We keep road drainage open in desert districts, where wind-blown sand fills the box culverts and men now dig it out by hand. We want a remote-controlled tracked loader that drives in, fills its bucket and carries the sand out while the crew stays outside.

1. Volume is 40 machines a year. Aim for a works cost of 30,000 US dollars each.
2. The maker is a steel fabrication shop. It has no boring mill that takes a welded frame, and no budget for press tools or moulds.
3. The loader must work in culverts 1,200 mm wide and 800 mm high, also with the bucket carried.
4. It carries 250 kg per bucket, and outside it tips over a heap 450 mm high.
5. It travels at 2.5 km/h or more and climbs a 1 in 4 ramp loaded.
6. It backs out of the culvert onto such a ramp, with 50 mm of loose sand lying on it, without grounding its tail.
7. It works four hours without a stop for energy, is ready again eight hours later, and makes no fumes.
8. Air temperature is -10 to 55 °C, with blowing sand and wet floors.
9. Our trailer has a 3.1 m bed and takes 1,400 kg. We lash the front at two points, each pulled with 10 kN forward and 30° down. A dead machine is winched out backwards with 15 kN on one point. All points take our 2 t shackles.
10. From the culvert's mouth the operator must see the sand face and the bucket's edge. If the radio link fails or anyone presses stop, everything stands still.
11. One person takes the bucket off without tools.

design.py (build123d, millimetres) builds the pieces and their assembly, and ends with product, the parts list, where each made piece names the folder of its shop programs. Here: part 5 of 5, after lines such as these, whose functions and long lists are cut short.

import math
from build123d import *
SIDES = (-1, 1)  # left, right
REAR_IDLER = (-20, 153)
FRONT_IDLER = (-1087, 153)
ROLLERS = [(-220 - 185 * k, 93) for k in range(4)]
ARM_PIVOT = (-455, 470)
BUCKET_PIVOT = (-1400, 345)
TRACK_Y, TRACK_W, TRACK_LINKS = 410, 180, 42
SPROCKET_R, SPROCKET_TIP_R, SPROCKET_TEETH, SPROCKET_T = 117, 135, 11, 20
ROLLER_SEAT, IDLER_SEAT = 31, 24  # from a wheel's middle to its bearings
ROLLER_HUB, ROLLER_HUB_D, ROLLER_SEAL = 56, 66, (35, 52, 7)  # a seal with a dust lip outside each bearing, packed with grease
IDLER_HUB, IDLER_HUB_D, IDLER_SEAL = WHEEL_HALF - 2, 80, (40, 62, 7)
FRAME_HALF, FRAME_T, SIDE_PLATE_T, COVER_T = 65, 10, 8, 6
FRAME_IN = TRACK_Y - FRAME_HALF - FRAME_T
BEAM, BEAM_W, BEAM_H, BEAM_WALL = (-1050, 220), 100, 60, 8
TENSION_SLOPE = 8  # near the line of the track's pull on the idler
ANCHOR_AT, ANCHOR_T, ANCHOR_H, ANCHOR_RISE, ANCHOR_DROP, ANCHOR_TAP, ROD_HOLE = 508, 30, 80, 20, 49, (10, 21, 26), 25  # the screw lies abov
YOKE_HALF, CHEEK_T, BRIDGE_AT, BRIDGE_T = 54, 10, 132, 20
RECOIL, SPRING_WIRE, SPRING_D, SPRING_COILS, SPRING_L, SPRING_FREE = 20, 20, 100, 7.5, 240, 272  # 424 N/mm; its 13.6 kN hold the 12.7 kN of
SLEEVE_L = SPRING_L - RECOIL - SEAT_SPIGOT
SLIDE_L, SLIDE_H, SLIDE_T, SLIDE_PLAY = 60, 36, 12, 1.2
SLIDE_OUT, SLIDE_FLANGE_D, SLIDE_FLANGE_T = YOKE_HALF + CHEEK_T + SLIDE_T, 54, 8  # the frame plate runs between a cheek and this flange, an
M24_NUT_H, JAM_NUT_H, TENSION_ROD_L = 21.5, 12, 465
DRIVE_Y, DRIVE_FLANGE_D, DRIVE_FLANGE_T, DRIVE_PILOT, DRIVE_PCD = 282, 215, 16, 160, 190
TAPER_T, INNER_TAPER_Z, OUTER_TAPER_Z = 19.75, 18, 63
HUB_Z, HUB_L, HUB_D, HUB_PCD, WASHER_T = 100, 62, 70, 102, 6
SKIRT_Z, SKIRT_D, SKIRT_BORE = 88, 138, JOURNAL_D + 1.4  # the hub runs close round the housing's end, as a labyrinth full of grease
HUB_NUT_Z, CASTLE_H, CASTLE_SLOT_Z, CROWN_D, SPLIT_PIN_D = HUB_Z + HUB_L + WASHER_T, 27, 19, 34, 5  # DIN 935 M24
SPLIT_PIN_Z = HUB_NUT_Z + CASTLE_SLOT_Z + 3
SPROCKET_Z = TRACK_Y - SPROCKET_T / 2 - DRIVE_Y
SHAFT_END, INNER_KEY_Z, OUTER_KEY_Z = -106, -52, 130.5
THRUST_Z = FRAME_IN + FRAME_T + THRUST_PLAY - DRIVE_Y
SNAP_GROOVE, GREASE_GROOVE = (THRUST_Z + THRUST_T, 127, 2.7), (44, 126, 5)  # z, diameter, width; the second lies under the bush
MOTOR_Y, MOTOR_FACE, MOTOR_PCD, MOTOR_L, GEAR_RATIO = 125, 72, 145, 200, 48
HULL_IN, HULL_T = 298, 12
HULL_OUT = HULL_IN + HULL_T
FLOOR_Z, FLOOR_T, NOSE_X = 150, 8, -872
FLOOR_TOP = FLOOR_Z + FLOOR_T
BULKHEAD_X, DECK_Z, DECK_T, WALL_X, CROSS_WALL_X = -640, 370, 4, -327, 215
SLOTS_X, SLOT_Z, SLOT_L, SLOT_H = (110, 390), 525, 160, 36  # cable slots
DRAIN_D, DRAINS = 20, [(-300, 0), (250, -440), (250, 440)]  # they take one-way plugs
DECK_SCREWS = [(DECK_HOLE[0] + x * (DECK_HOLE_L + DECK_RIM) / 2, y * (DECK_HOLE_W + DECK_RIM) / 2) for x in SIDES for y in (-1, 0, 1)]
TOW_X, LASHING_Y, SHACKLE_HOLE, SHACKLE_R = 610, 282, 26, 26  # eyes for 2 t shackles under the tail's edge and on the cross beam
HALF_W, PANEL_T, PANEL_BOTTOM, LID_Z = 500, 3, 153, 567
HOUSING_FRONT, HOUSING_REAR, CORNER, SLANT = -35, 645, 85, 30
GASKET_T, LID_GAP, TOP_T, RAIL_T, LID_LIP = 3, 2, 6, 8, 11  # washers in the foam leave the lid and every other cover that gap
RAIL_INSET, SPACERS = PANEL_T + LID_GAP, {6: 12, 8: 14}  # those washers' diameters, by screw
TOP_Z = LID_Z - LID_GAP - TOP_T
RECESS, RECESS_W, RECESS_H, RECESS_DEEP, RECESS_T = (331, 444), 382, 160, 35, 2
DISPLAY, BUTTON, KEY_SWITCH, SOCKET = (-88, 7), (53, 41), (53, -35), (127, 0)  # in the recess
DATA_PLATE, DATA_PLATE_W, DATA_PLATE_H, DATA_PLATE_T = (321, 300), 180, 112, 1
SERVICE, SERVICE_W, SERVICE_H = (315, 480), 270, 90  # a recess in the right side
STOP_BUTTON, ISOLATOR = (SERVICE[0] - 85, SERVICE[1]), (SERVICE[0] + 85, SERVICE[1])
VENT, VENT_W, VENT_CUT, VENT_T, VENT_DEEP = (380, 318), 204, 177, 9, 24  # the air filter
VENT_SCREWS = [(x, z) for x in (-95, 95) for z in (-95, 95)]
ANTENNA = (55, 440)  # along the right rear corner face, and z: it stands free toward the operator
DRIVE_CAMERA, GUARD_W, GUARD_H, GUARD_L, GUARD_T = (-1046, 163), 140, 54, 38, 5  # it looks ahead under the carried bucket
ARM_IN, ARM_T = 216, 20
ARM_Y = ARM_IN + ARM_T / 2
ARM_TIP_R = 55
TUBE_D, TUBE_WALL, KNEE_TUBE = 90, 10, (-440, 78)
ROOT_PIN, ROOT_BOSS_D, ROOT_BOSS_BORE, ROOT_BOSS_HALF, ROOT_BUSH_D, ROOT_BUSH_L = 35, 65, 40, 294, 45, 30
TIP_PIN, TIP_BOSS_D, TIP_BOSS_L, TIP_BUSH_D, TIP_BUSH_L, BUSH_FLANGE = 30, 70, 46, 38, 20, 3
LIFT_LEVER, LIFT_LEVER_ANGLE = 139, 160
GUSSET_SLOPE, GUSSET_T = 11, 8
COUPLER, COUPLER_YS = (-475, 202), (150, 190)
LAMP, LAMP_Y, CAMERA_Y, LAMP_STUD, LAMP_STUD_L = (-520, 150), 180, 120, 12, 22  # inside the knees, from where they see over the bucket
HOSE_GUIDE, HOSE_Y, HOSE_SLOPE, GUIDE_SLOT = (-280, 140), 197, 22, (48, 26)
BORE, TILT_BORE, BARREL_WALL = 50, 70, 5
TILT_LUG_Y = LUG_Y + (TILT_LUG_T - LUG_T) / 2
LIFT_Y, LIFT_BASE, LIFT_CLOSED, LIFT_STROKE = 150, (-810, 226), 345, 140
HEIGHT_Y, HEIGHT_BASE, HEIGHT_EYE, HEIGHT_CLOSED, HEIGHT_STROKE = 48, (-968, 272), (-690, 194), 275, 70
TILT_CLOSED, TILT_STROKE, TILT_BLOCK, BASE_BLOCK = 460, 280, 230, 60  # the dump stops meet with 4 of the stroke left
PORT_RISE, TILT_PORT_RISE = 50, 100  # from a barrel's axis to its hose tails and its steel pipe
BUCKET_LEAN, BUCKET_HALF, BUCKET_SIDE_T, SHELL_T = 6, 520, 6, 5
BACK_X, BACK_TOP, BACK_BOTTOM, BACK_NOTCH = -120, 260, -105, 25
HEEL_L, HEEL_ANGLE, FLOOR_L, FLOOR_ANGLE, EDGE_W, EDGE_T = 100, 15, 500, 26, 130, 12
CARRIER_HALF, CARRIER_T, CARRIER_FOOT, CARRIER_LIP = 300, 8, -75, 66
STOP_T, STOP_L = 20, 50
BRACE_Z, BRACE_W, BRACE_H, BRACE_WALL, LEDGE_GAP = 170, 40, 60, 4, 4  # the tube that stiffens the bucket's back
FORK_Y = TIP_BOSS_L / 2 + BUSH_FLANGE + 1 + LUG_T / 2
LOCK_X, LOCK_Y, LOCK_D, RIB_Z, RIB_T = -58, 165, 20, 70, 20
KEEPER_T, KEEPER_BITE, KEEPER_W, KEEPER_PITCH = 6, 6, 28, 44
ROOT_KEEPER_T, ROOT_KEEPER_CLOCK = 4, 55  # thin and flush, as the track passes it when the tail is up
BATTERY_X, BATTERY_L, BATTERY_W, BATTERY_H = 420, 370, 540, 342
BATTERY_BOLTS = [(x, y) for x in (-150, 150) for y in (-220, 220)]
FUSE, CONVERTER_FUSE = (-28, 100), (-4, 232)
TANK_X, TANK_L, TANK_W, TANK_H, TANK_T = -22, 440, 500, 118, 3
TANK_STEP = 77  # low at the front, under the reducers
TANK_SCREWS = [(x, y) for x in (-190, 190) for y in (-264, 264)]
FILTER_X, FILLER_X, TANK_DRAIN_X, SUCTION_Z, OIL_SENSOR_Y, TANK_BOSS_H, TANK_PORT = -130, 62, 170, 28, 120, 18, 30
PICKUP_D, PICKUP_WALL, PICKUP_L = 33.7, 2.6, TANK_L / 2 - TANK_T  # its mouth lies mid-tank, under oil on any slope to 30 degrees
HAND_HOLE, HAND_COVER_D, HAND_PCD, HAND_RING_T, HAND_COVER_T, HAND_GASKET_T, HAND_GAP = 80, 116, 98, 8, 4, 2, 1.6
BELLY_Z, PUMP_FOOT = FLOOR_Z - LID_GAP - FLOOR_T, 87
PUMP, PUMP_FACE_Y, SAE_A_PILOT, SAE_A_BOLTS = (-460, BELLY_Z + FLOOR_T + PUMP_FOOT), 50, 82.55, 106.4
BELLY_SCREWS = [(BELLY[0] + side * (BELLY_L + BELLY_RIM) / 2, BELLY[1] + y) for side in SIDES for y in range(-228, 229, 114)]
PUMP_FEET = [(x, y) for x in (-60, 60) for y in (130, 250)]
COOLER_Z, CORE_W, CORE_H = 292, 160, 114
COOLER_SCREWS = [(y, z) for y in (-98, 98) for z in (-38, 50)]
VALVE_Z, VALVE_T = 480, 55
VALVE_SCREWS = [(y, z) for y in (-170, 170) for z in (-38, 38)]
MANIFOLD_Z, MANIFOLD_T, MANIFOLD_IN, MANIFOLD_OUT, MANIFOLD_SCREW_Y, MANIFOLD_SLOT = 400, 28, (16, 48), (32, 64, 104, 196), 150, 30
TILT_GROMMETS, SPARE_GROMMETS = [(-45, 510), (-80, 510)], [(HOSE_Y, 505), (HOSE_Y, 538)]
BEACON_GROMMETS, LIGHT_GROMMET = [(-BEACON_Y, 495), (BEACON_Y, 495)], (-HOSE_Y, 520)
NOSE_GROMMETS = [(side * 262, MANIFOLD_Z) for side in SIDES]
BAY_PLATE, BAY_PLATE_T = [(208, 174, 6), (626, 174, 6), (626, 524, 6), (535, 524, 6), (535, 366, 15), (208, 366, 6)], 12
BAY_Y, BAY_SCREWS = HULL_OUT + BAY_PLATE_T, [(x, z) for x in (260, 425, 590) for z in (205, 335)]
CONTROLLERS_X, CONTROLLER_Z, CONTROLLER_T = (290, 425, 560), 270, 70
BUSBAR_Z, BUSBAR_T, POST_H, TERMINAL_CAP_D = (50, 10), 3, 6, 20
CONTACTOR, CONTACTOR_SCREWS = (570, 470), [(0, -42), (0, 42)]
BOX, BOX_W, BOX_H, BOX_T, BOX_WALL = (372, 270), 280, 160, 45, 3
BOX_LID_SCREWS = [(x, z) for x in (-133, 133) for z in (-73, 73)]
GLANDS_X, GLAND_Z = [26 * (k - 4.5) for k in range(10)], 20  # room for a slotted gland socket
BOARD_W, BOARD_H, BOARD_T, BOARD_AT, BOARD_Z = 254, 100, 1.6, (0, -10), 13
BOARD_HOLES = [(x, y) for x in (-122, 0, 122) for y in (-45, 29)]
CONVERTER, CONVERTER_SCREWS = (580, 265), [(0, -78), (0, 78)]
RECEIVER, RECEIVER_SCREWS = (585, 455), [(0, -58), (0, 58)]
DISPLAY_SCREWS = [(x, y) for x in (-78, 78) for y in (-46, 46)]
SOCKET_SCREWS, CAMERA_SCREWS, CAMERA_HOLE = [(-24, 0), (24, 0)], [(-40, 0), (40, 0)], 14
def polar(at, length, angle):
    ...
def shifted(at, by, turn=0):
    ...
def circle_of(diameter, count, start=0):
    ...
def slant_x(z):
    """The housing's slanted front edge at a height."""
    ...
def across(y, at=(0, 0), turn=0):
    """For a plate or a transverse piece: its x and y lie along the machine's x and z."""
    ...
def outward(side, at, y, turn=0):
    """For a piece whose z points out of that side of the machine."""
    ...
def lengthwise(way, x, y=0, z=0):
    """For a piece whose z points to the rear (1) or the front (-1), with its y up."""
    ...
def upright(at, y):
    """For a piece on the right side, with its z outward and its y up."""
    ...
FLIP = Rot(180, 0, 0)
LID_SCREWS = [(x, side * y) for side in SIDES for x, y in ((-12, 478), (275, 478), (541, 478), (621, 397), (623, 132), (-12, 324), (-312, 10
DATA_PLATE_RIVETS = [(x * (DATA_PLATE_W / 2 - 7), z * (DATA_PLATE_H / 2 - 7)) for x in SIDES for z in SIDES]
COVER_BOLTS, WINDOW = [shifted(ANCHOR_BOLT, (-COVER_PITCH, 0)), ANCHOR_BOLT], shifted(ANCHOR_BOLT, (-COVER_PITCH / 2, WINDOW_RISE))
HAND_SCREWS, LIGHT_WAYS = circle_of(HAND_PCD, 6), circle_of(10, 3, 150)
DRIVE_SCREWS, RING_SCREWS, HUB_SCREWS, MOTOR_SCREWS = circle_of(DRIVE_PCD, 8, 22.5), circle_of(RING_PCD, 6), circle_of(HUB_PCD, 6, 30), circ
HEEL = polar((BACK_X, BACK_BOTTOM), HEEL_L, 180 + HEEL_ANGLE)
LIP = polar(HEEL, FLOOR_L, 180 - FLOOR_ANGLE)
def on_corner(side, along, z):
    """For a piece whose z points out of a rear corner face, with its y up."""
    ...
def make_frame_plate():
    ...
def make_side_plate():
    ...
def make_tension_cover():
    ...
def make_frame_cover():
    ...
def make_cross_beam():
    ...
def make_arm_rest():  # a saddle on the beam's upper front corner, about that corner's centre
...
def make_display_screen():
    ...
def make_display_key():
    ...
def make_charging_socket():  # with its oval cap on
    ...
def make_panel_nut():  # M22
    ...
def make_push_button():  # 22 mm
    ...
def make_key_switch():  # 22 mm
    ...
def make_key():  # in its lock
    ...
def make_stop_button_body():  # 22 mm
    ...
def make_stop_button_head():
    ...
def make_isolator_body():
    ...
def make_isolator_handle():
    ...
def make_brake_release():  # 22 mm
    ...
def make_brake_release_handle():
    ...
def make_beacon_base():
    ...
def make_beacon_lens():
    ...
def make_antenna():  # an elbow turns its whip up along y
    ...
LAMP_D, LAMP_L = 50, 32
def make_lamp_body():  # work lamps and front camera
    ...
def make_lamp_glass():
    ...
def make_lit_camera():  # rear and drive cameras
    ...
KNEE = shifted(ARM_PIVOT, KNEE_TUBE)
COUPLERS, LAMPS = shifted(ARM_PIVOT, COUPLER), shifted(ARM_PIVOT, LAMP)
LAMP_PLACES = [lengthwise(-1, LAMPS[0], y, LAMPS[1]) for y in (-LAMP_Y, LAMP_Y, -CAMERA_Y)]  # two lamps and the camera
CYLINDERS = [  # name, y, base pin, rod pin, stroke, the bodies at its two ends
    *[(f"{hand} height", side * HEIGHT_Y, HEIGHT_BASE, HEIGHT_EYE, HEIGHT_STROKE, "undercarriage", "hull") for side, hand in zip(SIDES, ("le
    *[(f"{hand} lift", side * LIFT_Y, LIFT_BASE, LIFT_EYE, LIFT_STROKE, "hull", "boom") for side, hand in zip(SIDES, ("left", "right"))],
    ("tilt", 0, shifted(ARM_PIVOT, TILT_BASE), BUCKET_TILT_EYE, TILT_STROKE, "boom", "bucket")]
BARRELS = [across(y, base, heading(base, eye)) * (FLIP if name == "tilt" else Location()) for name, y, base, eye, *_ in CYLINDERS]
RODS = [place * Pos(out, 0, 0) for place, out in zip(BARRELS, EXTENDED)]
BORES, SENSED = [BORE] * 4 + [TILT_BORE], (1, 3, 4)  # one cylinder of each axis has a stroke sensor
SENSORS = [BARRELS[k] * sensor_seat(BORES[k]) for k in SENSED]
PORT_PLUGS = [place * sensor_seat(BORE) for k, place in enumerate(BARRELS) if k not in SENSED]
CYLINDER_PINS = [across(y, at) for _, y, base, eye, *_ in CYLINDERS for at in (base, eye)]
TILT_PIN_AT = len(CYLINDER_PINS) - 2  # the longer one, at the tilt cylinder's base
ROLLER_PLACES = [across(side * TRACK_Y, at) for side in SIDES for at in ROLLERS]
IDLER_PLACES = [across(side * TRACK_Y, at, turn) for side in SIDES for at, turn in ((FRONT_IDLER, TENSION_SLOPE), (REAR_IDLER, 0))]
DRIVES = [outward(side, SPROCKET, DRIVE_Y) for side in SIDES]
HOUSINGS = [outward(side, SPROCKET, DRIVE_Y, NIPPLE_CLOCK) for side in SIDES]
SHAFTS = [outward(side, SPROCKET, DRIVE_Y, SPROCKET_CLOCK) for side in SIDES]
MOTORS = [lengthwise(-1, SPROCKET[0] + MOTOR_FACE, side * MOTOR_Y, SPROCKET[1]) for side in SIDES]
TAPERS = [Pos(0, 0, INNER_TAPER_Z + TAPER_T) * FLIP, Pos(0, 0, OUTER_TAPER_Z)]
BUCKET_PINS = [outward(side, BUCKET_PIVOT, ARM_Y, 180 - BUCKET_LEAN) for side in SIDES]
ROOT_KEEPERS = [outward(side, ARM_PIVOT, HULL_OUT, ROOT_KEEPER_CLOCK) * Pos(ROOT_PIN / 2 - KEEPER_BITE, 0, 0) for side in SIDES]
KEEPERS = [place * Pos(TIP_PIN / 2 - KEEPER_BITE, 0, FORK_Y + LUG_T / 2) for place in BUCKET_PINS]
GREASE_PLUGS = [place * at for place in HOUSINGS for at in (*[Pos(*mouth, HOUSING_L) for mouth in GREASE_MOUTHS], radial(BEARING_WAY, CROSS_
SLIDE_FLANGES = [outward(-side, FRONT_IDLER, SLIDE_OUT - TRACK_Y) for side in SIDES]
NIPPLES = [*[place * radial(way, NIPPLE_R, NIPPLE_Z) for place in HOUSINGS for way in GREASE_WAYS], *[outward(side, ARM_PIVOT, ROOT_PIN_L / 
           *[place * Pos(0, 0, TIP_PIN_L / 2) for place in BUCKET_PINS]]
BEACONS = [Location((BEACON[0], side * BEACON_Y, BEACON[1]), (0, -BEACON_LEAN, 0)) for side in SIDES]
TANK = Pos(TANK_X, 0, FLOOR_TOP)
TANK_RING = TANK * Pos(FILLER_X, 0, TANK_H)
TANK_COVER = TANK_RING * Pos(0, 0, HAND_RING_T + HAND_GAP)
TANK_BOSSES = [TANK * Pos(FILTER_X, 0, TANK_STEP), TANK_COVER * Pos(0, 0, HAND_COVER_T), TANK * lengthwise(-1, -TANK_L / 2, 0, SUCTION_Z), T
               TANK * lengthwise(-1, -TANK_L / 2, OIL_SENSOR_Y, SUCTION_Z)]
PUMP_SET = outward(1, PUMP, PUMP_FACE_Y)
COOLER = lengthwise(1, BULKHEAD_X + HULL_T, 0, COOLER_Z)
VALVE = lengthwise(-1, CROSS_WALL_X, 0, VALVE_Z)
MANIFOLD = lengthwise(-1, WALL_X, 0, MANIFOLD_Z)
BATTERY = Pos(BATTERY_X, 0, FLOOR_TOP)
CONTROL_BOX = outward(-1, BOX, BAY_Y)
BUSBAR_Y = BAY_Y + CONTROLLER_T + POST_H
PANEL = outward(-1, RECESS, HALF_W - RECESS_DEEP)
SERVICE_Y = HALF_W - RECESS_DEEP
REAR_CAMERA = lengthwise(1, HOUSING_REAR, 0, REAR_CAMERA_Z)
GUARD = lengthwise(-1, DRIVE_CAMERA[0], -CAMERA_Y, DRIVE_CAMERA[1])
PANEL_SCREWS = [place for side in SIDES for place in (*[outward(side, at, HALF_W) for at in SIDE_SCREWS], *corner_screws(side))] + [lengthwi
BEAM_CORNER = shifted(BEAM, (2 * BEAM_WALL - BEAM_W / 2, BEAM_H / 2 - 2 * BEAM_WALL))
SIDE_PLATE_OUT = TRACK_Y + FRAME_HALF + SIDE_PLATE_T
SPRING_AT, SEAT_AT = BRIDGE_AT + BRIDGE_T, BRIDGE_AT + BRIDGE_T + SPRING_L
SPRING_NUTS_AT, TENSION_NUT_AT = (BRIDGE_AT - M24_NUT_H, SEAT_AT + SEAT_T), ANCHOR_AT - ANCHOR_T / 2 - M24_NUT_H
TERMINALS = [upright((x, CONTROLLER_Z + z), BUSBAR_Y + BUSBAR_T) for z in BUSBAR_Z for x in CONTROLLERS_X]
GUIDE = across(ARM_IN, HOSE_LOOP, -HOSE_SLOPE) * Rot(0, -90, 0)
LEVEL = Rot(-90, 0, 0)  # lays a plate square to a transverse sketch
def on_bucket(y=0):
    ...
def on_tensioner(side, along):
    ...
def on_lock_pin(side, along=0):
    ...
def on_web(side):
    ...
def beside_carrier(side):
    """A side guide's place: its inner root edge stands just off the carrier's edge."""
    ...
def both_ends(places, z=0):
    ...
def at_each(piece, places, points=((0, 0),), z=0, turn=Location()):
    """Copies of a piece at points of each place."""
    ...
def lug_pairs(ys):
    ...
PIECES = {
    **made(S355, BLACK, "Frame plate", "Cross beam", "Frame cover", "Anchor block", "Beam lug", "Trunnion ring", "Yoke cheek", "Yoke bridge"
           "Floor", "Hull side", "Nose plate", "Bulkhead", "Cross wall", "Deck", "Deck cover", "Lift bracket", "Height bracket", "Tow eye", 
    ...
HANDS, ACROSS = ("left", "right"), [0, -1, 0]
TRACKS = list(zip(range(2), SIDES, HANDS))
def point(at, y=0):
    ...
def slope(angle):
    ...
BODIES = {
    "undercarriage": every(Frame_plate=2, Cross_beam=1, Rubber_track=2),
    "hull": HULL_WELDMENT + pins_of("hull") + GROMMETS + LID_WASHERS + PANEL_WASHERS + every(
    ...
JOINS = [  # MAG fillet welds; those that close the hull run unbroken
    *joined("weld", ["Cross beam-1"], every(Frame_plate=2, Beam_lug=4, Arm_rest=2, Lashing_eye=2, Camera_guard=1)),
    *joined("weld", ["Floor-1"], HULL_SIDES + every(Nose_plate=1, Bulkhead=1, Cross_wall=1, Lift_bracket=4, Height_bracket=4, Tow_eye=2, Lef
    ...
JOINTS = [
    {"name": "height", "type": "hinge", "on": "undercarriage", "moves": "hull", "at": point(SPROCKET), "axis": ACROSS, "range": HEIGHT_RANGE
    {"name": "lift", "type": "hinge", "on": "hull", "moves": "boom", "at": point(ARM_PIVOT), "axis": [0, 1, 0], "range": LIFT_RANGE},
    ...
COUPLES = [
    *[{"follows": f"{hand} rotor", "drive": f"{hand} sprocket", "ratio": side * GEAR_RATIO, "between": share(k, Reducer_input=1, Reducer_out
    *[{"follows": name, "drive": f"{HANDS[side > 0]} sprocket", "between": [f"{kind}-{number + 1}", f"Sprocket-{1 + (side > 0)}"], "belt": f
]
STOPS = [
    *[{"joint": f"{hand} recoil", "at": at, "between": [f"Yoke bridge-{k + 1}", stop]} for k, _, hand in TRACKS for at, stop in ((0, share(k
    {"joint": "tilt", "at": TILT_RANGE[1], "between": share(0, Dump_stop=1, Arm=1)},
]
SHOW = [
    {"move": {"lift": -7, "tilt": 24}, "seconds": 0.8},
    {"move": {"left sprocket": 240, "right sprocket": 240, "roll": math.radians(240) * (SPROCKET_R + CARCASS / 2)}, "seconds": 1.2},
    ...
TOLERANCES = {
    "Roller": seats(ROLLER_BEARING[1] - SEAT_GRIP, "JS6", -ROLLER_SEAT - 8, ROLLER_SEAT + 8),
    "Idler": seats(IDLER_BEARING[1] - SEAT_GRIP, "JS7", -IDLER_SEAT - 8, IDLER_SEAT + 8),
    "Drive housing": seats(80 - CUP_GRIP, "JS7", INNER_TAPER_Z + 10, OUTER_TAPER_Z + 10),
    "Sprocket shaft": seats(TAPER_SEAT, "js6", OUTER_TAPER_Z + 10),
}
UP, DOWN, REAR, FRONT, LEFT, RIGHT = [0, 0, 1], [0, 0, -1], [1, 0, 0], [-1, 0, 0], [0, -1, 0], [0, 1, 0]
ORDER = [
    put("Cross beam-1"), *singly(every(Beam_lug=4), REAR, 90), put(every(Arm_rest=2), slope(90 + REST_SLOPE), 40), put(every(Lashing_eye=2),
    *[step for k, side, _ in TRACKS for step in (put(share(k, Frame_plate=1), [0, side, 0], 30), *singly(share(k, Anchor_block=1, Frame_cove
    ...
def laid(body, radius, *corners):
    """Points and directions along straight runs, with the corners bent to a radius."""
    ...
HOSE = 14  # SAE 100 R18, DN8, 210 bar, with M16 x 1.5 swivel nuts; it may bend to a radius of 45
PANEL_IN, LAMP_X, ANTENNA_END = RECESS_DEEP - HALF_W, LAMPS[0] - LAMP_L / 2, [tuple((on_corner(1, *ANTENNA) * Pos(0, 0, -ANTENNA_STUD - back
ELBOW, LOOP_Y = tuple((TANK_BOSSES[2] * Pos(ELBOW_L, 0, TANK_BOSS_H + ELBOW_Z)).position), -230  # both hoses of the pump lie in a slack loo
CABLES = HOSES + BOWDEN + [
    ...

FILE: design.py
    {"d": 6, "finish": "black rubber", "through": laid("boom", 23, *[(x, side * y, z) for side in SIDES for x, y, z in ((LAMP_X, LAMP_Y, LAMPS[1] - LAMP_D / 2), (LAMP_X, LAMP_Y, KNEE[1]), (KNEE[0] - TUBE_D / 2 - 4, 100, KNEE[1]))[::-side]])},
]

if __name__ == "__main__":
    assembly = Compound(children=[
        *at_each(make_frame_plate(), [across(side * (FRAME_IN + FRAME_T / 2)) for side in SIDES]),  # Frame plate
        across(0, BEAM) * make_cross_beam(),  # Cross beam-1
        *at_each(make_frame_cover(), [across(side * TRACK_Y) for side in SIDES]),  # Frame cover
        *at_each(make_anchor_block(), [outward(side, shifted(FRONT_IDLER, (ANCHOR_AT, -ANCHOR_RISE), TENSION_SLOPE), TRACK_Y, TENSION_SLOPE + 90 + 90 * side) for side in SIDES]),  # Anchor block
        *at_each(make_beam_lug(), [across(y, HEIGHT_BASE) for y in lug_pairs((-HEIGHT_Y, HEIGHT_Y))]),  # Beam lug
        *at_each(make_arm_rest(), [across(side * ARM_Y, BEAM_CORNER) for side in SIDES]),  # Arm rest
        *at_each(make_lashing_eye(), [Pos(BEAM[0] - BEAM_W / 2, side * LASHING_Y, BEAM[1]) for side in SIDES]),  # Lashing eye
        GUARD * make_camera_guard(),  # Camera guard-1
        GUARD * make_lit_camera(),  # Drive camera-1
        *at_each(make_trunnion_ring(), DRIVES),  # Trunnion ring
        *at_each(make_trunnion_bush(), DRIVES),  # Trunnion bush
        *at_each(cap_screw(10, 25), DRIVES, RING_SCREWS, FRAME_IN + FRAME_T - DRIVE_Y),  # Ring screw, thread lock
        *at_each(make_roller(), ROLLER_PLACES),  # Roller
        *at_each(make_roller_axle(), ROLLER_PLACES),  # Roller axle
        *at_each(ring(25, 33.6, 15), both_ends(ROLLER_PLACES, ROLLER_SEAT)),  # Roller bearing inner ring
        *at_each(ring(33.7, 52, 15, 0.8), both_ends(ROLLER_PLACES, ROLLER_SEAT)),  # Roller bearing outer ring
        *at_each(lip_seal(*ROLLER_SEAL), both_ends(ROLLER_PLACES, ROLLER_HUB), turn=FLIP),  # Roller seal
        *at_each(make_roller_cap(), both_ends(ROLLER_PLACES)),  # Roller cap
        *at_each(hex_bolt(12, 30), [place for side in SIDES for at in ROLLERS for place in (outward(-side, at, -FRAME_IN), outward(side, at, SIDE_PLATE_OUT))]),  # Roller bolt, thread lock
        *at_each(make_idler(), IDLER_PLACES),  # Idler
        *at_each(make_idler_axle(), IDLER_PLACES),  # Idler axle
        *at_each(ring(30, 40.4, 16), both_ends(IDLER_PLACES, IDLER_SEAT)),  # Idler bearing inner ring
        *at_each(ring(40.5, 62, 16), both_ends(IDLER_PLACES, IDLER_SEAT)),  # Idler bearing outer ring
        *at_each(lip_seal(*IDLER_SEAL), both_ends(IDLER_PLACES, IDLER_HUB), turn=FLIP),  # Idler seal
        *at_each(make_idler_cap(), both_ends(IDLER_PLACES)),  # Idler cap
        *at_each(make_idler_spacer(), both_ends(IDLER_PLACES[1::2])),  # Idler spacer
        *at_each(hex_bolt(16, 40), [place for side in SIDES for place in (outward(side, FRONT_IDLER, TRACK_Y + SLIDE_OUT), outward(-side, REAR_IDLER, -FRAME_IN), outward(side, REAR_IDLER, SIDE_PLATE_OUT))]),  # Idler bolt, thread lock
        *at_each(make_yoke_cheek(), [across(side * TRACK_Y + end * (YOKE_HALF + CHEEK_T / 2), FRONT_IDLER, TENSION_SLOPE) for side in SIDES for end in SIDES]),  # Yoke cheek
        *at_each(make_yoke_bridge(), [on_tensioner(side, BRIDGE_AT) for side in SIDES]),  # Yoke bridge
        *at_each(make_slide_block(), both_ends(IDLER_PLACES[::2], SLIDE_OUT - SLIDE_T / 2)),  # Slide block
        *at_each(make_slide_flange(), SLIDE_FLANGES),  # Slide flange
        *at_each(hex_bolt(16, 50), SLIDE_FLANGES, z=SLIDE_FLANGE_T),  # Flange bolt, thread lock
        *at_each(make_recoil_spring(), [on_tensioner(side, SPRING_AT) for side in SIDES]),  # Recoil spring
        *at_each(make_spring_seat(), [on_tensioner(side, SEAT_AT) for side in SIDES]),  # Spring seat
        *at_each(make_recoil_sleeve(), [on_tensioner(side, SPRING_AT + RECOIL + SLEEVE_L / 2) for side in SIDES]),  # Recoil sleeve
        *at_each(make_tension_screw(), [on_tensioner(side, BRIDGE_AT - 25 + TENSION_ROD_L) for side in SIDES]),  # Tension screw
        *at_each(iso_nut(24), [on_tensioner(side, at) for side in SIDES for at in SPRING_NUTS_AT]),  # Spring nut, thread lock
        *at_each(iso_nut(24), [on_tensioner(side, TENSION_NUT_AT) for side in SIDES]),  # Tension nut
        *at_each(hex_nut(24, 36, JAM_NUT_H), [on_tensioner(side, TENSION_NUT_AT - JAM_NUT_H) for side in SIDES]),  # Jam nut
        *at_each(make_track(), [across(side * TRACK_Y) for side in SIDES]),  # Rubber track
        *at_each(make_side_plate(), [across(side * (SIDE_PLATE_OUT - SIDE_PLATE_T / 2)) for side in SIDES]),  # Side plate
        *at_each(make_tension_cover(), [across(side * (SIDE_PLATE_OUT + PANEL_T / 2)) for side in SIDES]),  # Tension cover
        *at_each(hex_bolt(10, 25), [outward(side, at, SIDE_PLATE_OUT + PANEL_T) for side in SIDES for at in COVER_BOLTS]),  # Anchor bolt, thread lock

        Pos(0, 0, FLOOR_Z) * make_floor(),  # Floor-1
        *at_each(make_hull_side(), [across(side * (HULL_IN + HULL_T / 2)) for side in SIDES]),  # Hull side
        lengthwise(1, NOSE_X, 0, FLOOR_TOP) * make_nose_plate(),  # Nose plate-1
        lengthwise(1, BULKHEAD_X, 0, FLOOR_TOP) * make_bulkhead(),  # Bulkhead-1
        lengthwise(1, CROSS_WALL_X, 0, FLOOR_TOP) * make_cross_wall(),  # Cross wall-1
        Location() * make_deck(),  # Deck-1
        Pos(0, 0, DECK_Z) * make_deck_gasket(),  # Deck gasket-1

        Pos(0, 0, DECK_Z + LID_GAP) * make_deck_cover(),  # Deck cover-1
        *at_each(cap_screw(6, 12), [Pos(0, 0, DECK_Z + LID_GAP + DECK_T)], DECK_SCREWS),  # Deck screw, thread lock
        *at_each(make_lift_bracket(), [across(y, LIFT_BASE) for y in lug_pairs((-LIFT_Y, LIFT_Y))]),  # Lift bracket
        *at_each(make_height_bracket(), [across(y, HEIGHT_EYE) for y in lug_pairs((-HEIGHT_Y, HEIGHT_Y))]),  # Height bracket
        *at_each(make_tow_eye(), [across(side * (HULL_IN + HULL_T / 2), (TOW_X, FLOOR_Z)) for side in SIDES]),  # Tow eye
        *at_each(make_wing_wall(), [Plane((slant_x(FLOOR_TOP) + 2.5, side * (HULL_OUT + RAIL_IN) / 2, FLOOR_TOP), (0, 1, 0), Vector(1, 0, 0).rotate(Axis.Y, -SLANT)).location for side in SIDES]),  # Wing wall
        Location() * make_left_side_frame(),  # Left side frame-1
        Location() * make_right_side_frame(),  # Right side frame-1
        lengthwise(1, REAR_IN) * make_rear_frame(),  # Rear frame-1
        Pos(0, 0, TOP_Z) * make_top_frame(),  # Top frame-1
        *at_each(make_beacon_tab(), BEACONS),  # Beacon tab
        *at_each(grommet(HOSE), [lengthwise(1, WALL_X)], TILT_GROMMETS + SPARE_GROMMETS),  # Grommet
        *at_each(grommet(4), [lengthwise(1, WALL_X)], BEACON_GROMMETS),  # Beacon grommet
        *at_each(grommet(6), [lengthwise(1, WALL_X)], NOSE_GROMMETS),  # Cable grommet
        lengthwise(1, WALL_X, *LIGHT_GROMMET) * grommet(6, LIGHT_WAYS),  # Triple grommet-1
        *at_each(oval_grommet(SLOT_L, SLOT_H, HULL_T), [across(side * (HULL_IN + HULL_T / 2), (x, SLOT_Z)) for side in SIDES for x in SLOTS_X]),  # Slot grommet
        *at_each(make_drain_plug(), [Pos(0, 0, FLOOR_Z)], DRAINS),  # Drain plug

        *at_each(make_drive_housing(), HOUSINGS),  # Drive housing
        *at_each(make_grease_plug(), GREASE_PLUGS),  # Grease plug, thread lock
        *at_each(make_thrust_washer(), DRIVES, z=THRUST_Z),  # Thrust washer
        *at_each(make_trunnion_snap_ring(), DRIVES, z=SNAP_GROOVE[0] + 0.1),  # Trunnion snap ring
        *at_each(make_taper_cup(), [place * seat for place in DRIVES for seat in TAPERS]),  # Taper bearing outer ring
        *at_each(make_taper_cone(), [place * seat for place in SHAFTS for seat in TAPERS]),  # Taper bearing inner ring
        *at_each(make_shaft_seal(), DRIVES, z=SKIRT_Z),  # Shaft seal
        *at_each(make_sprocket_shaft(), SHAFTS),  # Sprocket shaft
        *at_each(make_bearing_nut(), SHAFTS, z=INNER_TAPER_Z, turn=FLIP),  # Bearing nut
        *at_each(parallel_key(*REDUCER_KEYWAY[1:3]), SHAFTS, [(REDUCER_KEYWAY[3], 0)], INNER_KEY_Z, Rot(0, 90, 0)),  # Reducer key
        *at_each(parallel_key(*SPROCKET_KEYWAY[1:3]), [place * Rot(0, 0, turn) for place in SHAFTS for turn in (0, 180)], [(SPROCKET_KEYWAY[3], 0)], OUTER_KEY_Z, Rot(0, 90, 0)),  # Hub key
        *at_each(make_sprocket_hub(), SHAFTS),  # Sprocket hub
        *at_each(make_sprocket(), SHAFTS, z=SPROCKET_Z),  # Sprocket
        *at_each(make_sprocket_screw(), SHAFTS, HUB_SCREWS, SPROCKET_Z + SPROCKET_T),  # Sprocket screw, thread lock
        *at_each(make_hub_washer(), SHAFTS, z=HUB_Z + HUB_L),  # Hub washer
        *at_each(make_hub_nut(), SHAFTS, z=HUB_NUT_Z),  # Hub nut
        *at_each(make_split_pin(), SHAFTS, z=SPLIT_PIN_Z),  # Split pin
        *at_each(make_reducer_case(), DRIVES),  # Reducer case
        *at_each(make_reducer_output(), SHAFTS),  # Reducer output
        *at_each(make_reducer_input(), MOTORS),  # Reducer input
        *at_each(cap_screw(12, 45), DRIVES, DRIVE_SCREWS, -DRIVE_FLANGE_T, FLIP),  # Reducer screw, thread lock
        *at_each(make_motor_case(), MOTORS),  # Track motor stator
        *at_each(make_motor_rotor(), MOTORS),  # Track motor rotor
        *at_each(make_motor_brake(), MOTORS, z=-MOTOR_L),  # Track motor brake
        *at_each(make_motor_encoder(), MOTORS, z=-MOTOR_L - BRAKE_L),  # Track motor encoder
        *at_each(cap_screw(8, 30), MOTORS, MOTOR_SCREWS, -14, FLIP),  # Motor screw, thread lock

        TANK * make_tank_base(),  # Tank base-1
        TANK * make_tank_hood(),  # Tank hood-1
        *at_each(make_tank_side(), [TANK * across(side * (TANK_W - TANK_T) / 2) for side in SIDES]),  # Tank side
        *at_each(make_tank_boss(), TANK_BOSSES),  # Tank boss
        TANK * lengthwise(1, -PICKUP_L / 2, 0, SUCTION_Z) * make_pickup_tube(),  # Pickup tube-1
        TANK_RING * make_tank_ring(),  # Tank ring-1
        TANK_RING * Pos(0, 0, HAND_RING_T) * make_tank_gasket(),  # Tank gasket-1
        TANK_COVER * make_tank_cover(),  # Tank cover-1
        *at_each(cap_screw(6, 12), [TANK_COVER], HAND_SCREWS, HAND_COVER_T),  # Tank cover screw
        TANK_BOSSES[3] * Pos(0, 0, TANK_BOSS_H) * make_tank_plug(),  # Tank plug-1
        *at_each(cap_screw(8, 12), [TANK], TANK_SCREWS, TANK_T),  # Tank screw, thread lock
        TANK_BOSSES[0] * Pos(0, 0, TANK_BOSS_H) * make_return_filter(),  # Return filter-1
        TANK_BOSSES[1] * Pos(0, 0, TANK_BOSS_H) * make_filler_breather(),  # Filler breather-1
        TANK_BOSSES[2] * Pos(0, 0, TANK_BOSS_H) * make_suction_fitting(),  # Suction fitting-1
        TANK_BOSSES[4] * Pos(0, 0, TANK_BOSS_H) * make_oil_sensor(),  # Oil sensor-1
        PUMP_SET * make_pump_motor(),  # Pump motor-1
        PUMP_SET * make_gear_pump(),  # Gear pump-1
        *at_each(cap_screw(10, 30), [PUMP_SET], circle_of(SAE_A_BOLTS, 2), -12, FLIP),  # Pump screw
        Pos(0, 0, BELLY_Z) * make_belly_plate(),  # Belly plate-1
        Pos(0, 0, BELLY_Z + FLOOR_T) * make_belly_gasket(),  # Belly gasket-1
        *at_each(hex_bolt(10, 25), [Pos(PUMP[0], 0, BELLY_Z)], PUMP_FEET, turn=FLIP),  # Pump motor bolt, thread lock
        *at_each(hex_bolt(8, 20), [Pos(0, 0, BELLY_Z)], BELLY_SCREWS, turn=FLIP),  # Belly bolt, thread lock
        COOLER * make_oil_cooler(),  # Oil cooler-1
        lengthwise(-1, BULKHEAD_X, 0, COOLER_Z) * make_louvre(),  # Louvre-1
        *at_each(hex_bolt(8, 30), [COOLER], COOLER_SCREWS, -HULL_T - LOUVRE_T, FLIP),  # Cooler bolt
        VALVE * make_valve_bank(),  # Valve bank-1
        *at_each(cap_screw(8, 65), [VALVE], VALVE_SCREWS, VALVE_T),  # Valve screw
        MANIFOLD * make_manifold(),  # Hose manifold-1
        *at_each(cap_screw(8, 40), [MANIFOLD], circle_of(2 * MANIFOLD_SCREW_Y, 2), MANIFOLD_T),  # Manifold screw
        *at_each(iso_nut(8), [MANIFOLD], circle_of(2 * MANIFOLD_SCREW_Y, 2), -DECK_T, FLIP),  # Manifold nut, thread lock

        *at_each(cylinder_barrel(BORE, HEIGHT_CLOSED, HEIGHT_STROKE, BASE_BLOCK, PORT_RISE, 1), BARRELS[:2]),  # Height cylinder barrel
        *at_each(cylinder_rod(BORE, HEIGHT_CLOSED, HEIGHT_STROKE), RODS[:2]),  # Height cylinder rod
        *at_each(cylinder_barrel(BORE, LIFT_CLOSED, LIFT_STROKE, BASE_BLOCK, PORT_RISE, 1), BARRELS[2:4]),  # Lift cylinder barrel
        *at_each(cylinder_rod(BORE, LIFT_CLOSED, LIFT_STROKE), RODS[2:4]),  # Lift cylinder rod
        BARRELS[4] * cylinder_barrel(TILT_BORE, TILT_CLOSED, TILT_STROKE, TILT_BLOCK, TILT_PORT_RISE, -1),  # Tilt cylinder barrel-1
        RODS[4] * cylinder_rod(TILT_BORE, TILT_CLOSED, TILT_STROKE),  # Tilt cylinder rod-1
        BARRELS[SENSED[0]] * cylinder_probe(BORE, HEIGHT_STROKE),  # Height cylinder probe-1
        BARRELS[SENSED[1]] * cylinder_probe(BORE, LIFT_STROKE),  # Lift cylinder probe-1
        BARRELS[SENSED[2]] * cylinder_probe(TILT_BORE, TILT_STROKE),  # Tilt cylinder probe-1
        *at_each(make_stroke_sensor(), SENSORS),  # Stroke sensor
        *at_each(make_port_plug(), PORT_PLUGS),  # Port plug
        *at_each(make_cylinder_pin(), CYLINDER_PINS[:TILT_PIN_AT] + CYLINDER_PINS[TILT_PIN_AT + 1:]),  # Cylinder pin
        CYLINDER_PINS[TILT_PIN_AT] * make_tilt_pin(),  # Tilt pin-1
        *at_each(make_circlip(), [end for k, place in enumerate(CYLINDER_PINS) for end in both_ends([place], (TILT_CLIP_Z if k == TILT_PIN_AT else CLIP_Z) + 0.05)]),  # Circlip

        *at_each(make_arm(), [across(side * ARM_Y, ARM_PIVOT) for side in SIDES]),  # Arm
        *at_each(make_boom_tube(), [across(0, ARM_PIVOT), across(0, KNEE)]),  # Boom tube
        across(0, ARM_PIVOT) * make_root_boss(),  # Root boss-1
        *at_each(make_root_bush(), [outward(side, ARM_PIVOT, ROOT_BOSS_HALF) for side in SIDES]),  # Root bush
        *at_each(make_tip_boss(), BUCKET_PINS),  # Tip boss
        *at_each(make_tip_bush(), both_ends([across(side * ARM_Y, BUCKET_PIVOT) for side in SIDES], TIP_BOSS_L / 2)),  # Tip bush
        *at_each(make_lift_lever(), [across(y, ARM_PIVOT, LIFT_LEVER_ANGLE) for y in lug_pairs((-LIFT_Y, LIFT_Y))]),  # Lift lever
        *at_each(make_tilt_lug(), [across(side * TILT_LUG_Y, KNEE) for side in SIDES]),  # Tilt lug
        *at_each(make_gusset(), [outward(-side, polar(KNEE, TUBE_D / 2, -GUSSET_SLOPE), -ARM_IN, -GUSSET_SLOPE) * Rot(90, 0, 0) for side in SIDES]),  # Gusset
        lengthwise(1, COUPLERS[0], 0, COUPLERS[1]) * make_coupler_plate(),  # Coupler plate-1
        GUIDE * make_hose_guide(),  # Hose guide-1
        GUIDE * Location((ARM_IN - HOSE_Y, 0), 90) * oval_grommet(*GUIDE_SLOT, KEEPER_T),  # Hose grommet-1
        *at_each(make_quick_coupler(), [lengthwise(-1, COUPLERS[0], y, COUPLERS[1]) for y in COUPLER_YS]),  # Quick coupler
        *at_each(make_coupler_cap(), [lengthwise(-1, COUPLERS[0], y, COUPLERS[1]) for y in COUPLER_YS]),  # Coupler cap
        *at_each(hex_nut(20, 27, 8), [lengthwise(1, COUPLERS[0] + FLOOR_T, y, COUPLERS[1]) for y in COUPLER_YS]),  # Coupler nut
        lengthwise(-1, LAMPS[0] + FLOOR_T, 0, LAMPS[1]) * make_camera_bracket(),  # Camera bracket-1
        lengthwise(1, LAMPS[0], 0, LAMPS[1]) * make_lamp_bracket(),  # Lamp bracket-1
        *at_each(make_lamp_body(), LAMP_PLACES[:2]),  # Work lamp
        *at_each(make_lamp_glass(), LAMP_PLACES[:2]),  # Work lamp glass
        LAMP_PLACES[2] * make_lamp_body(),  # Front camera-1
        LAMP_PLACES[2] * make_lamp_glass(),  # Front camera window-1
        *at_each(iso_nut(LAMP_STUD), LAMP_PLACES, z=-FLOOR_T, turn=FLIP),  # Lamp nut, thread lock
        across(0, ARM_PIVOT, ROOT_KEEPER_CLOCK) * make_root_pin(),  # Root pin-1
        *at_each(make_root_keeper(), ROOT_KEEPERS),  # Root keeper
        *at_each(make_root_keeper_screw(), ROOT_KEEPERS, KEEPER_HOLES, ROOT_KEEPER_T),  # Root keeper screw, thread lock
        *at_each(make_bucket_pin(), BUCKET_PINS),  # Bucket pin
        *at_each(make_keeper(), KEEPERS),  # Keeper
        *at_each(cap_screw(8, 16), KEEPERS, KEEPER_HOLES, KEEPER_T),  # Keeper screw, thread lock
        *at_each(make_grease_nipple(), NIPPLES),  # Grease nipple

        on_bucket() * make_carrier_plate(),  # Carrier plate-1
        *at_each(make_carrier_lug(), [on_bucket(side * ARM_Y + end * FORK_Y) for side in SIDES for end in SIDES]),  # Carrier lug
        *at_each(make_carrier_horn(), [on_bucket(y) for y in lug_pairs([0])]),  # Carrier horn
        on_bucket() * Pos(0, RIB_Z) * LEVEL * make_carrier_rib(),  # Carrier rib-1
        *at_each(make_carrier_web(), [on_web(side) for side in SIDES]),  # Carrier web
        *at_each(make_dump_stop(), [on_bucket(side * ARM_Y) * Rot(0, 0, STOP_SLOPE) * Pos(-ARM_TIP_R, STOP_BOTTOM + STOP_T / 2) * LEVEL for side in SIDES]),  # Dump stop
        *at_each(make_lock_pin(), [on_lock_pin(side) for side in SIDES]),  # Lock pin
        *at_each(make_stop_pin(), [on_lock_pin(side, STOP_PIN_AT) * lengthwise(1, 0) for side in SIDES]),  # Stop pin
        *at_each(make_r_clip(), [on_lock_pin(side, R_CLIP_AT) * Rot(-90 * side, 0, 180) for side in SIDES]),  # R-clip
        on_bucket() * make_bucket_shell(),  # Bucket shell-1
        *at_each(make_bucket_side(), [on_bucket(side * (BUCKET_HALF - BUCKET_SIDE_T / 2)) for side in SIDES]),  # Bucket side
        on_bucket() * Location(LIP, -FLOOR_ANGLE) * LEVEL * make_cutting_edge(),  # Cutting edge-1
        on_bucket() * Pos(BACK_X - SHELL_T - BRACE_W / 2, BRACE_Z) * make_bucket_brace(),  # Bucket brace-1
        on_bucket() * make_bucket_hook(),  # Bucket hook-1
        *at_each(make_bucket_guide(), [beside_carrier(side) for side in SIDES]),  # Bucket guide
        on_bucket() * Pos(0, CARRIER_FOOT - LEDGE_GAP - FRAME_T) * LEVEL * make_bucket_ledge(),  # Bucket ledge-1

        BATTERY * make_battery(),  # Battery-1
        *at_each(hex_bolt(12, 30), [Pos(BATTERY_X, 0, FLOOR_Z)], BATTERY_BOLTS, turn=FLIP),  # Battery bolt, thread lock
        BATTERY * Pos(*FUSE, BATTERY_H) * make_fuse_holder(),  # Main fuse-1
        BATTERY * Pos(*CONVERTER_FUSE, BATTERY_H) * make_converter_fuse(),  # Converter fuse-1
        across(BAY_Y - BAY_PLATE_T / 2) * make_power_plate(),  # Power plate-1
        across(BAY_PLATE_T / 2 - BAY_Y) * make_control_plate(),  # Control plate-1
        *at_each(cap_screw(6, 20), [outward(-side, at, -HULL_IN) for side in SIDES for at in BAY_SCREWS]),  # Bay screw
        *at_each(make_motor_controller(), [upright((x, CONTROLLER_Z), BAY_Y) for x in CONTROLLERS_X]),  # Motor controller
        *at_each(make_busbar(), [upright((CONTROLLERS_X[1], CONTROLLER_Z + z), BUSBAR_Y) for z in BUSBAR_Z]),  # Busbar
        *at_each(cap_screw(8, 12), TERMINALS),  # Terminal screw, thread lock
        *at_each(make_terminal_cap(), TERMINALS),  # Terminal cap
        upright(CONTACTOR, BAY_Y) * make_contactor(),  # Contactor-1
        outward(-1, CONVERTER, BAY_Y) * make_converter(),  # Converter-1
        outward(-1, RECEIVER, BAY_Y) * make_receiver(),  # Radio receiver-1
        CONTROL_BOX * make_control_box(),  # Control box-1
        *at_each(cap_screw(6, 16), [outward(-1, at, BAY_Y) for at in CONTROL_SCREWS] + [upright(at, BAY_Y) for at in POWER_SCREWS] + [BATTERY * Pos(*at, BATTERY_H) for at in FUSE_TAPS], z=6),  # Unit screw
        *at_each(make_cable_gland(), [CONTROL_BOX * Pos(x, BOX_H / 2, GLAND_Z) * LEVEL for x in GLANDS_X]),  # Cable gland
        CONTROL_BOX * Pos(*BOARD_AT, BOARD_Z) * make_control_board(),  # Control board-1
        *at_each(cap_screw(3, 8), [CONTROL_BOX * Pos(*BOARD_AT)], BOARD_HOLES, BOARD_Z + BOARD_T),  # Board screw
        CONTROL_BOX * Pos(0, 0, BOX_T) * make_control_box_lid(),  # Control box lid-1
        *at_each(cap_screw(4, 16), [CONTROL_BOX], BOX_LID_SCREWS, BOX_T + BOX_WALL + 1),  # Box lid screw
        *at_each(make_beacon_base(), BEACONS),  # Beacon base
        *at_each(make_beacon_lens(), BEACONS),  # Beacon lens
        *at_each(iso_nut(12), BEACONS, z=-TOP_T, turn=FLIP),  # Beacon nut, thread lock
        on_corner(1, *ANTENNA) * make_antenna(),  # Antenna-1
        on_corner(1, *ANTENNA) * Pos(0, 0, -PANEL_T) * FLIP * iso_nut(10),  # Antenna nut, thread lock-1

        Location() * make_left_panel(),  # Left panel-1
        PANEL * make_control_recess(),  # Control recess-1
        outward(-1, DATA_PLATE, HALF_W) * make_data_plate(),  # Data plate-1
        *at_each(make_blind_rivet_body(), [outward(-1, DATA_PLATE, HALF_W)], DATA_PLATE_RIVETS, DATA_PLATE_T),  # Blind rivet body
        *at_each(make_blind_rivet_mandrel(), [outward(-1, DATA_PLATE, HALF_W)], DATA_PLATE_RIVETS, DATA_PLATE_T),  # Blind rivet mandrel
        PANEL * Pos(*DISPLAY) * make_display_case(),  # Display-1
        PANEL * Pos(*shifted(DISPLAY, SCREEN), DISPLAY_T - 4) * make_display_screen(),  # Display screen-1
        *at_each(make_display_key(), [PANEL * Pos(*DISPLAY)], DISPLAY_KEYS, DISPLAY_T - 2),  # Display button
        PANEL * Pos(*SOCKET) * make_charging_socket(),  # Charging socket-1
        *at_each(cap_screw(4, 10), [PANEL * Pos(*shifted(unit, at), -RECESS_T) for unit, holes in ((DISPLAY, DISPLAY_SCREWS), (SOCKET, SOCKET_SCREWS)) for at in holes] + [upright(VENT, HALF_W - PANEL_T) * Pos(*at) for at in VENT_SCREWS], turn=FLIP),  # Instrument screw
        PANEL * Pos(*BUTTON) * make_push_button(),  # Reset button-1
        PANEL * Pos(*KEY_SWITCH) * make_key_switch(),  # Key switch-1
        PANEL * Pos(*KEY_SWITCH) * Rot(0, 0, -45) * make_key(),  # Ignition key-1
        *at_each(make_panel_nut(), [PANEL * Pos(*at, -RECESS_T) for at in (BUTTON, KEY_SWITCH)] + [upright(STOP_BUTTON, SERVICE_Y - RECESS_T), upright(ISOLATOR, SERVICE_Y + 5), upright(SERVICE, SERVICE_Y - RECESS_T)]),  # Panel nut

        Location() * make_right_panel(),  # Right panel-1
        upright(SERVICE, SERVICE_Y) * make_service_recess(),  # Service recess-1
        upright(VENT, HALF_W) * make_filter_grille(),  # Filter grille-1
        upright(VENT, HALF_W) * make_filter_mat(),  # Filter mat-1
        upright(VENT, HALF_W) * make_intake_fan(),  # Intake fan-1
        upright(SERVICE, SERVICE_Y) * make_brake_release(),  # Brake release-1
        upright(SERVICE, SERVICE_Y) * make_brake_release_handle(),  # Brake release handle-1
        upright(STOP_BUTTON, SERVICE_Y) * make_stop_button_body(),  # Emergency stop-1
        upright(STOP_BUTTON, SERVICE_Y) * make_stop_button_head(),  # Emergency stop head-1
        upright(ISOLATOR, SERVICE_Y) * make_isolator_body(),  # Isolator-1
        upright(ISOLATOR, SERVICE_Y + 8) * make_isolator_handle(),  # Isolator handle-1
        lengthwise(1, HOUSING_REAR - PANEL_T) * make_rear_panel(),  # Rear panel-1
        REAR_CAMERA * make_lit_camera(),  # Rear camera-1
        *at_each(cap_screw(4, 12), [REAR_CAMERA * Pos(0, 0, -PANEL_T), GUARD * Pos(0, 0, -GUARD_T)], CAMERA_SCREWS, turn=FLIP),  # Camera screw
        *at_each(make_side_gasket(), [across(RAIL_INSET - HALF_W), across(HALF_W - RAIL_INSET + GASKET_T)]),  # Side gasket
        *at_each(make_corner_gasket(), [on_corner(-1, 0, 0) * Pos(0, 0, -RAIL_INSET), on_corner(1, 0, 0) * Pos(0, 0, GASKET_T - RAIL_INSET) * Rot(0, 180, 0)]),  # Corner gasket
        lengthwise(1, REAR_IN + RAIL_T) * make_rear_gasket(),  # Rear gasket-1
        *at_each(spacer_washer(8), [place * Pos(0, 0, -RAIL_INSET) for place in PANEL_SCREWS] + [Pos(*at, FLOOR_Z - LID_GAP) for at in BELLY_SCREWS]),  # Panel washer
        *at_each(button_screw(8, 16), PANEL_SCREWS),  # Panel screw, thread lock
        Pos(0, 0, LID_Z - LID_GAP) * make_lid_gasket(),  # Lid gasket-1
        *at_each(spacer_washer(6), [Pos(*at, RAIL_TOP) for at in LID_SCREWS] + [Pos(*at, DECK_Z) for at in DECK_SCREWS]),  # Lid washer
        Pos(0, 0, LID_Z) * make_lid(),  # Lid-1
        *at_each(button_screw(6, 12), [Pos(0, 0, LID_Z + PANEL_T)], LID_SCREWS),  # Lid screw, thread lock
    ])

    product = {
        "name": "Remote-controlled tracked sand clearing loader",
        "yearly": 40,
        "pieces": PIECES,
        "bodies": BODIES,
        "joins": JOINS,
        "joints": JOINTS,
        "loops": [{"between": [f"{name} rod", target], "at": point(eye, y), "axis": ACROSS} for name, y, _, eye, _, _, target in CYLINDERS],
        "stops": STOPS,
        "springs": [{"copy": f"Recoil spring-{k + 1}", "from": [f"{hand} yoke", list(on_tensioner(side, SPRING_AT).position)], "to": ["undercarriage", list(on_tensioner(side, SEAT_AT).position)]} for k, side, hand in TRACKS],
        "couples": COUPLES,
        "rolls": {"along": FRONT, "wheels": []},  # it runs on its tracks, and no wheel touches the ground
        "drives": [
            *[{"joint": f"{hand} sprocket", "by": [f"Track motor stator-{k + 1}", f"Track motor rotor-{k + 1}"], "rated": 430, "peak": 800, "speed": 375, "brake": True} for k, hand in enumerate(HANDS)],
            # Cylinders at 160 bar. Height and lift have two each, of which the left is named, and the brake is their holding valves
            {"joint": "height", "by": ["Height cylinder barrel-1", "Height cylinder rod-1"], "rated": 8500, "peak": 8700, "speed": 4, "brake": True},  # the least pull in the range
            {"joint": "lift", "by": ["Lift cylinder barrel-1", "Lift cylinder rod-1"], "rated": 6900, "peak": 7300, "speed": 15, "brake": True},  # raising; they pull down with 4,800
            {"joint": "tilt", "by": ["Tilt cylinder barrel-1", "Tilt cylinder rod-1"], "rated": 3000, "peak": 3050, "speed": 38, "brake": True}],  # curling at either end of the range, and 7,500 in its middle; it dumps at 31 deg/s
        "tools": [{"on": "Bucket shell-1", "at": point(shifted(BUCKET_PIVOT, polar(HEEL, 110, 180 - FLOOR_ANGLE), -BUCKET_LEAN)), "payload_kg": 250}],
        "carries": [{"on": ["Bucket shell-1"], "newtons": 2450}],
        "digs": ["Bucket shell-1", "Bucket side-1", "Bucket side-2", "Cutting edge-1"],
        "tolerances": TOLERANCES,
        "cables": CABLES,
        "order": ORDER,
        "show": SHOW,
        "spec": {"grams": 1200000, "size": [2700, 1040, None], "volts": 72, "watts": 3000, "run_hours": 4, "use": "vehicle, outdoor", "celsius": [-10, 55],  # the mass is an estimate, the watts are the mean draw
                 "loads": [{"on": "Bucket shell-1", "newtons": 2450, "way": DOWN}, {"on": "Cutting edge-1", "newtons": 6800, "way": REAR}, {"on": "Tow eye-1", "newtons": 15000, "way": REAR},
                           {"on": "Lashing eye-1", "newtons": 10000, "way": slope(210)}],  # payload, the tracks' pull, recovery on locked tracks, lashing
                 "flows": [{"of": "hydraulic oil", "bar": 0.3, "in": [TANK_X + FILTER_X - 41, 0, FLOOR_TOP + TANK_STEP + TANK_BOSS_H + FILTER_PORT_Z], "out": [ELBOW[0], 3 - ELBOW_L, ELBOW[2]], "bore": 9}]},  # through the tank; the rest of the circuit is hoses and bought units
    }
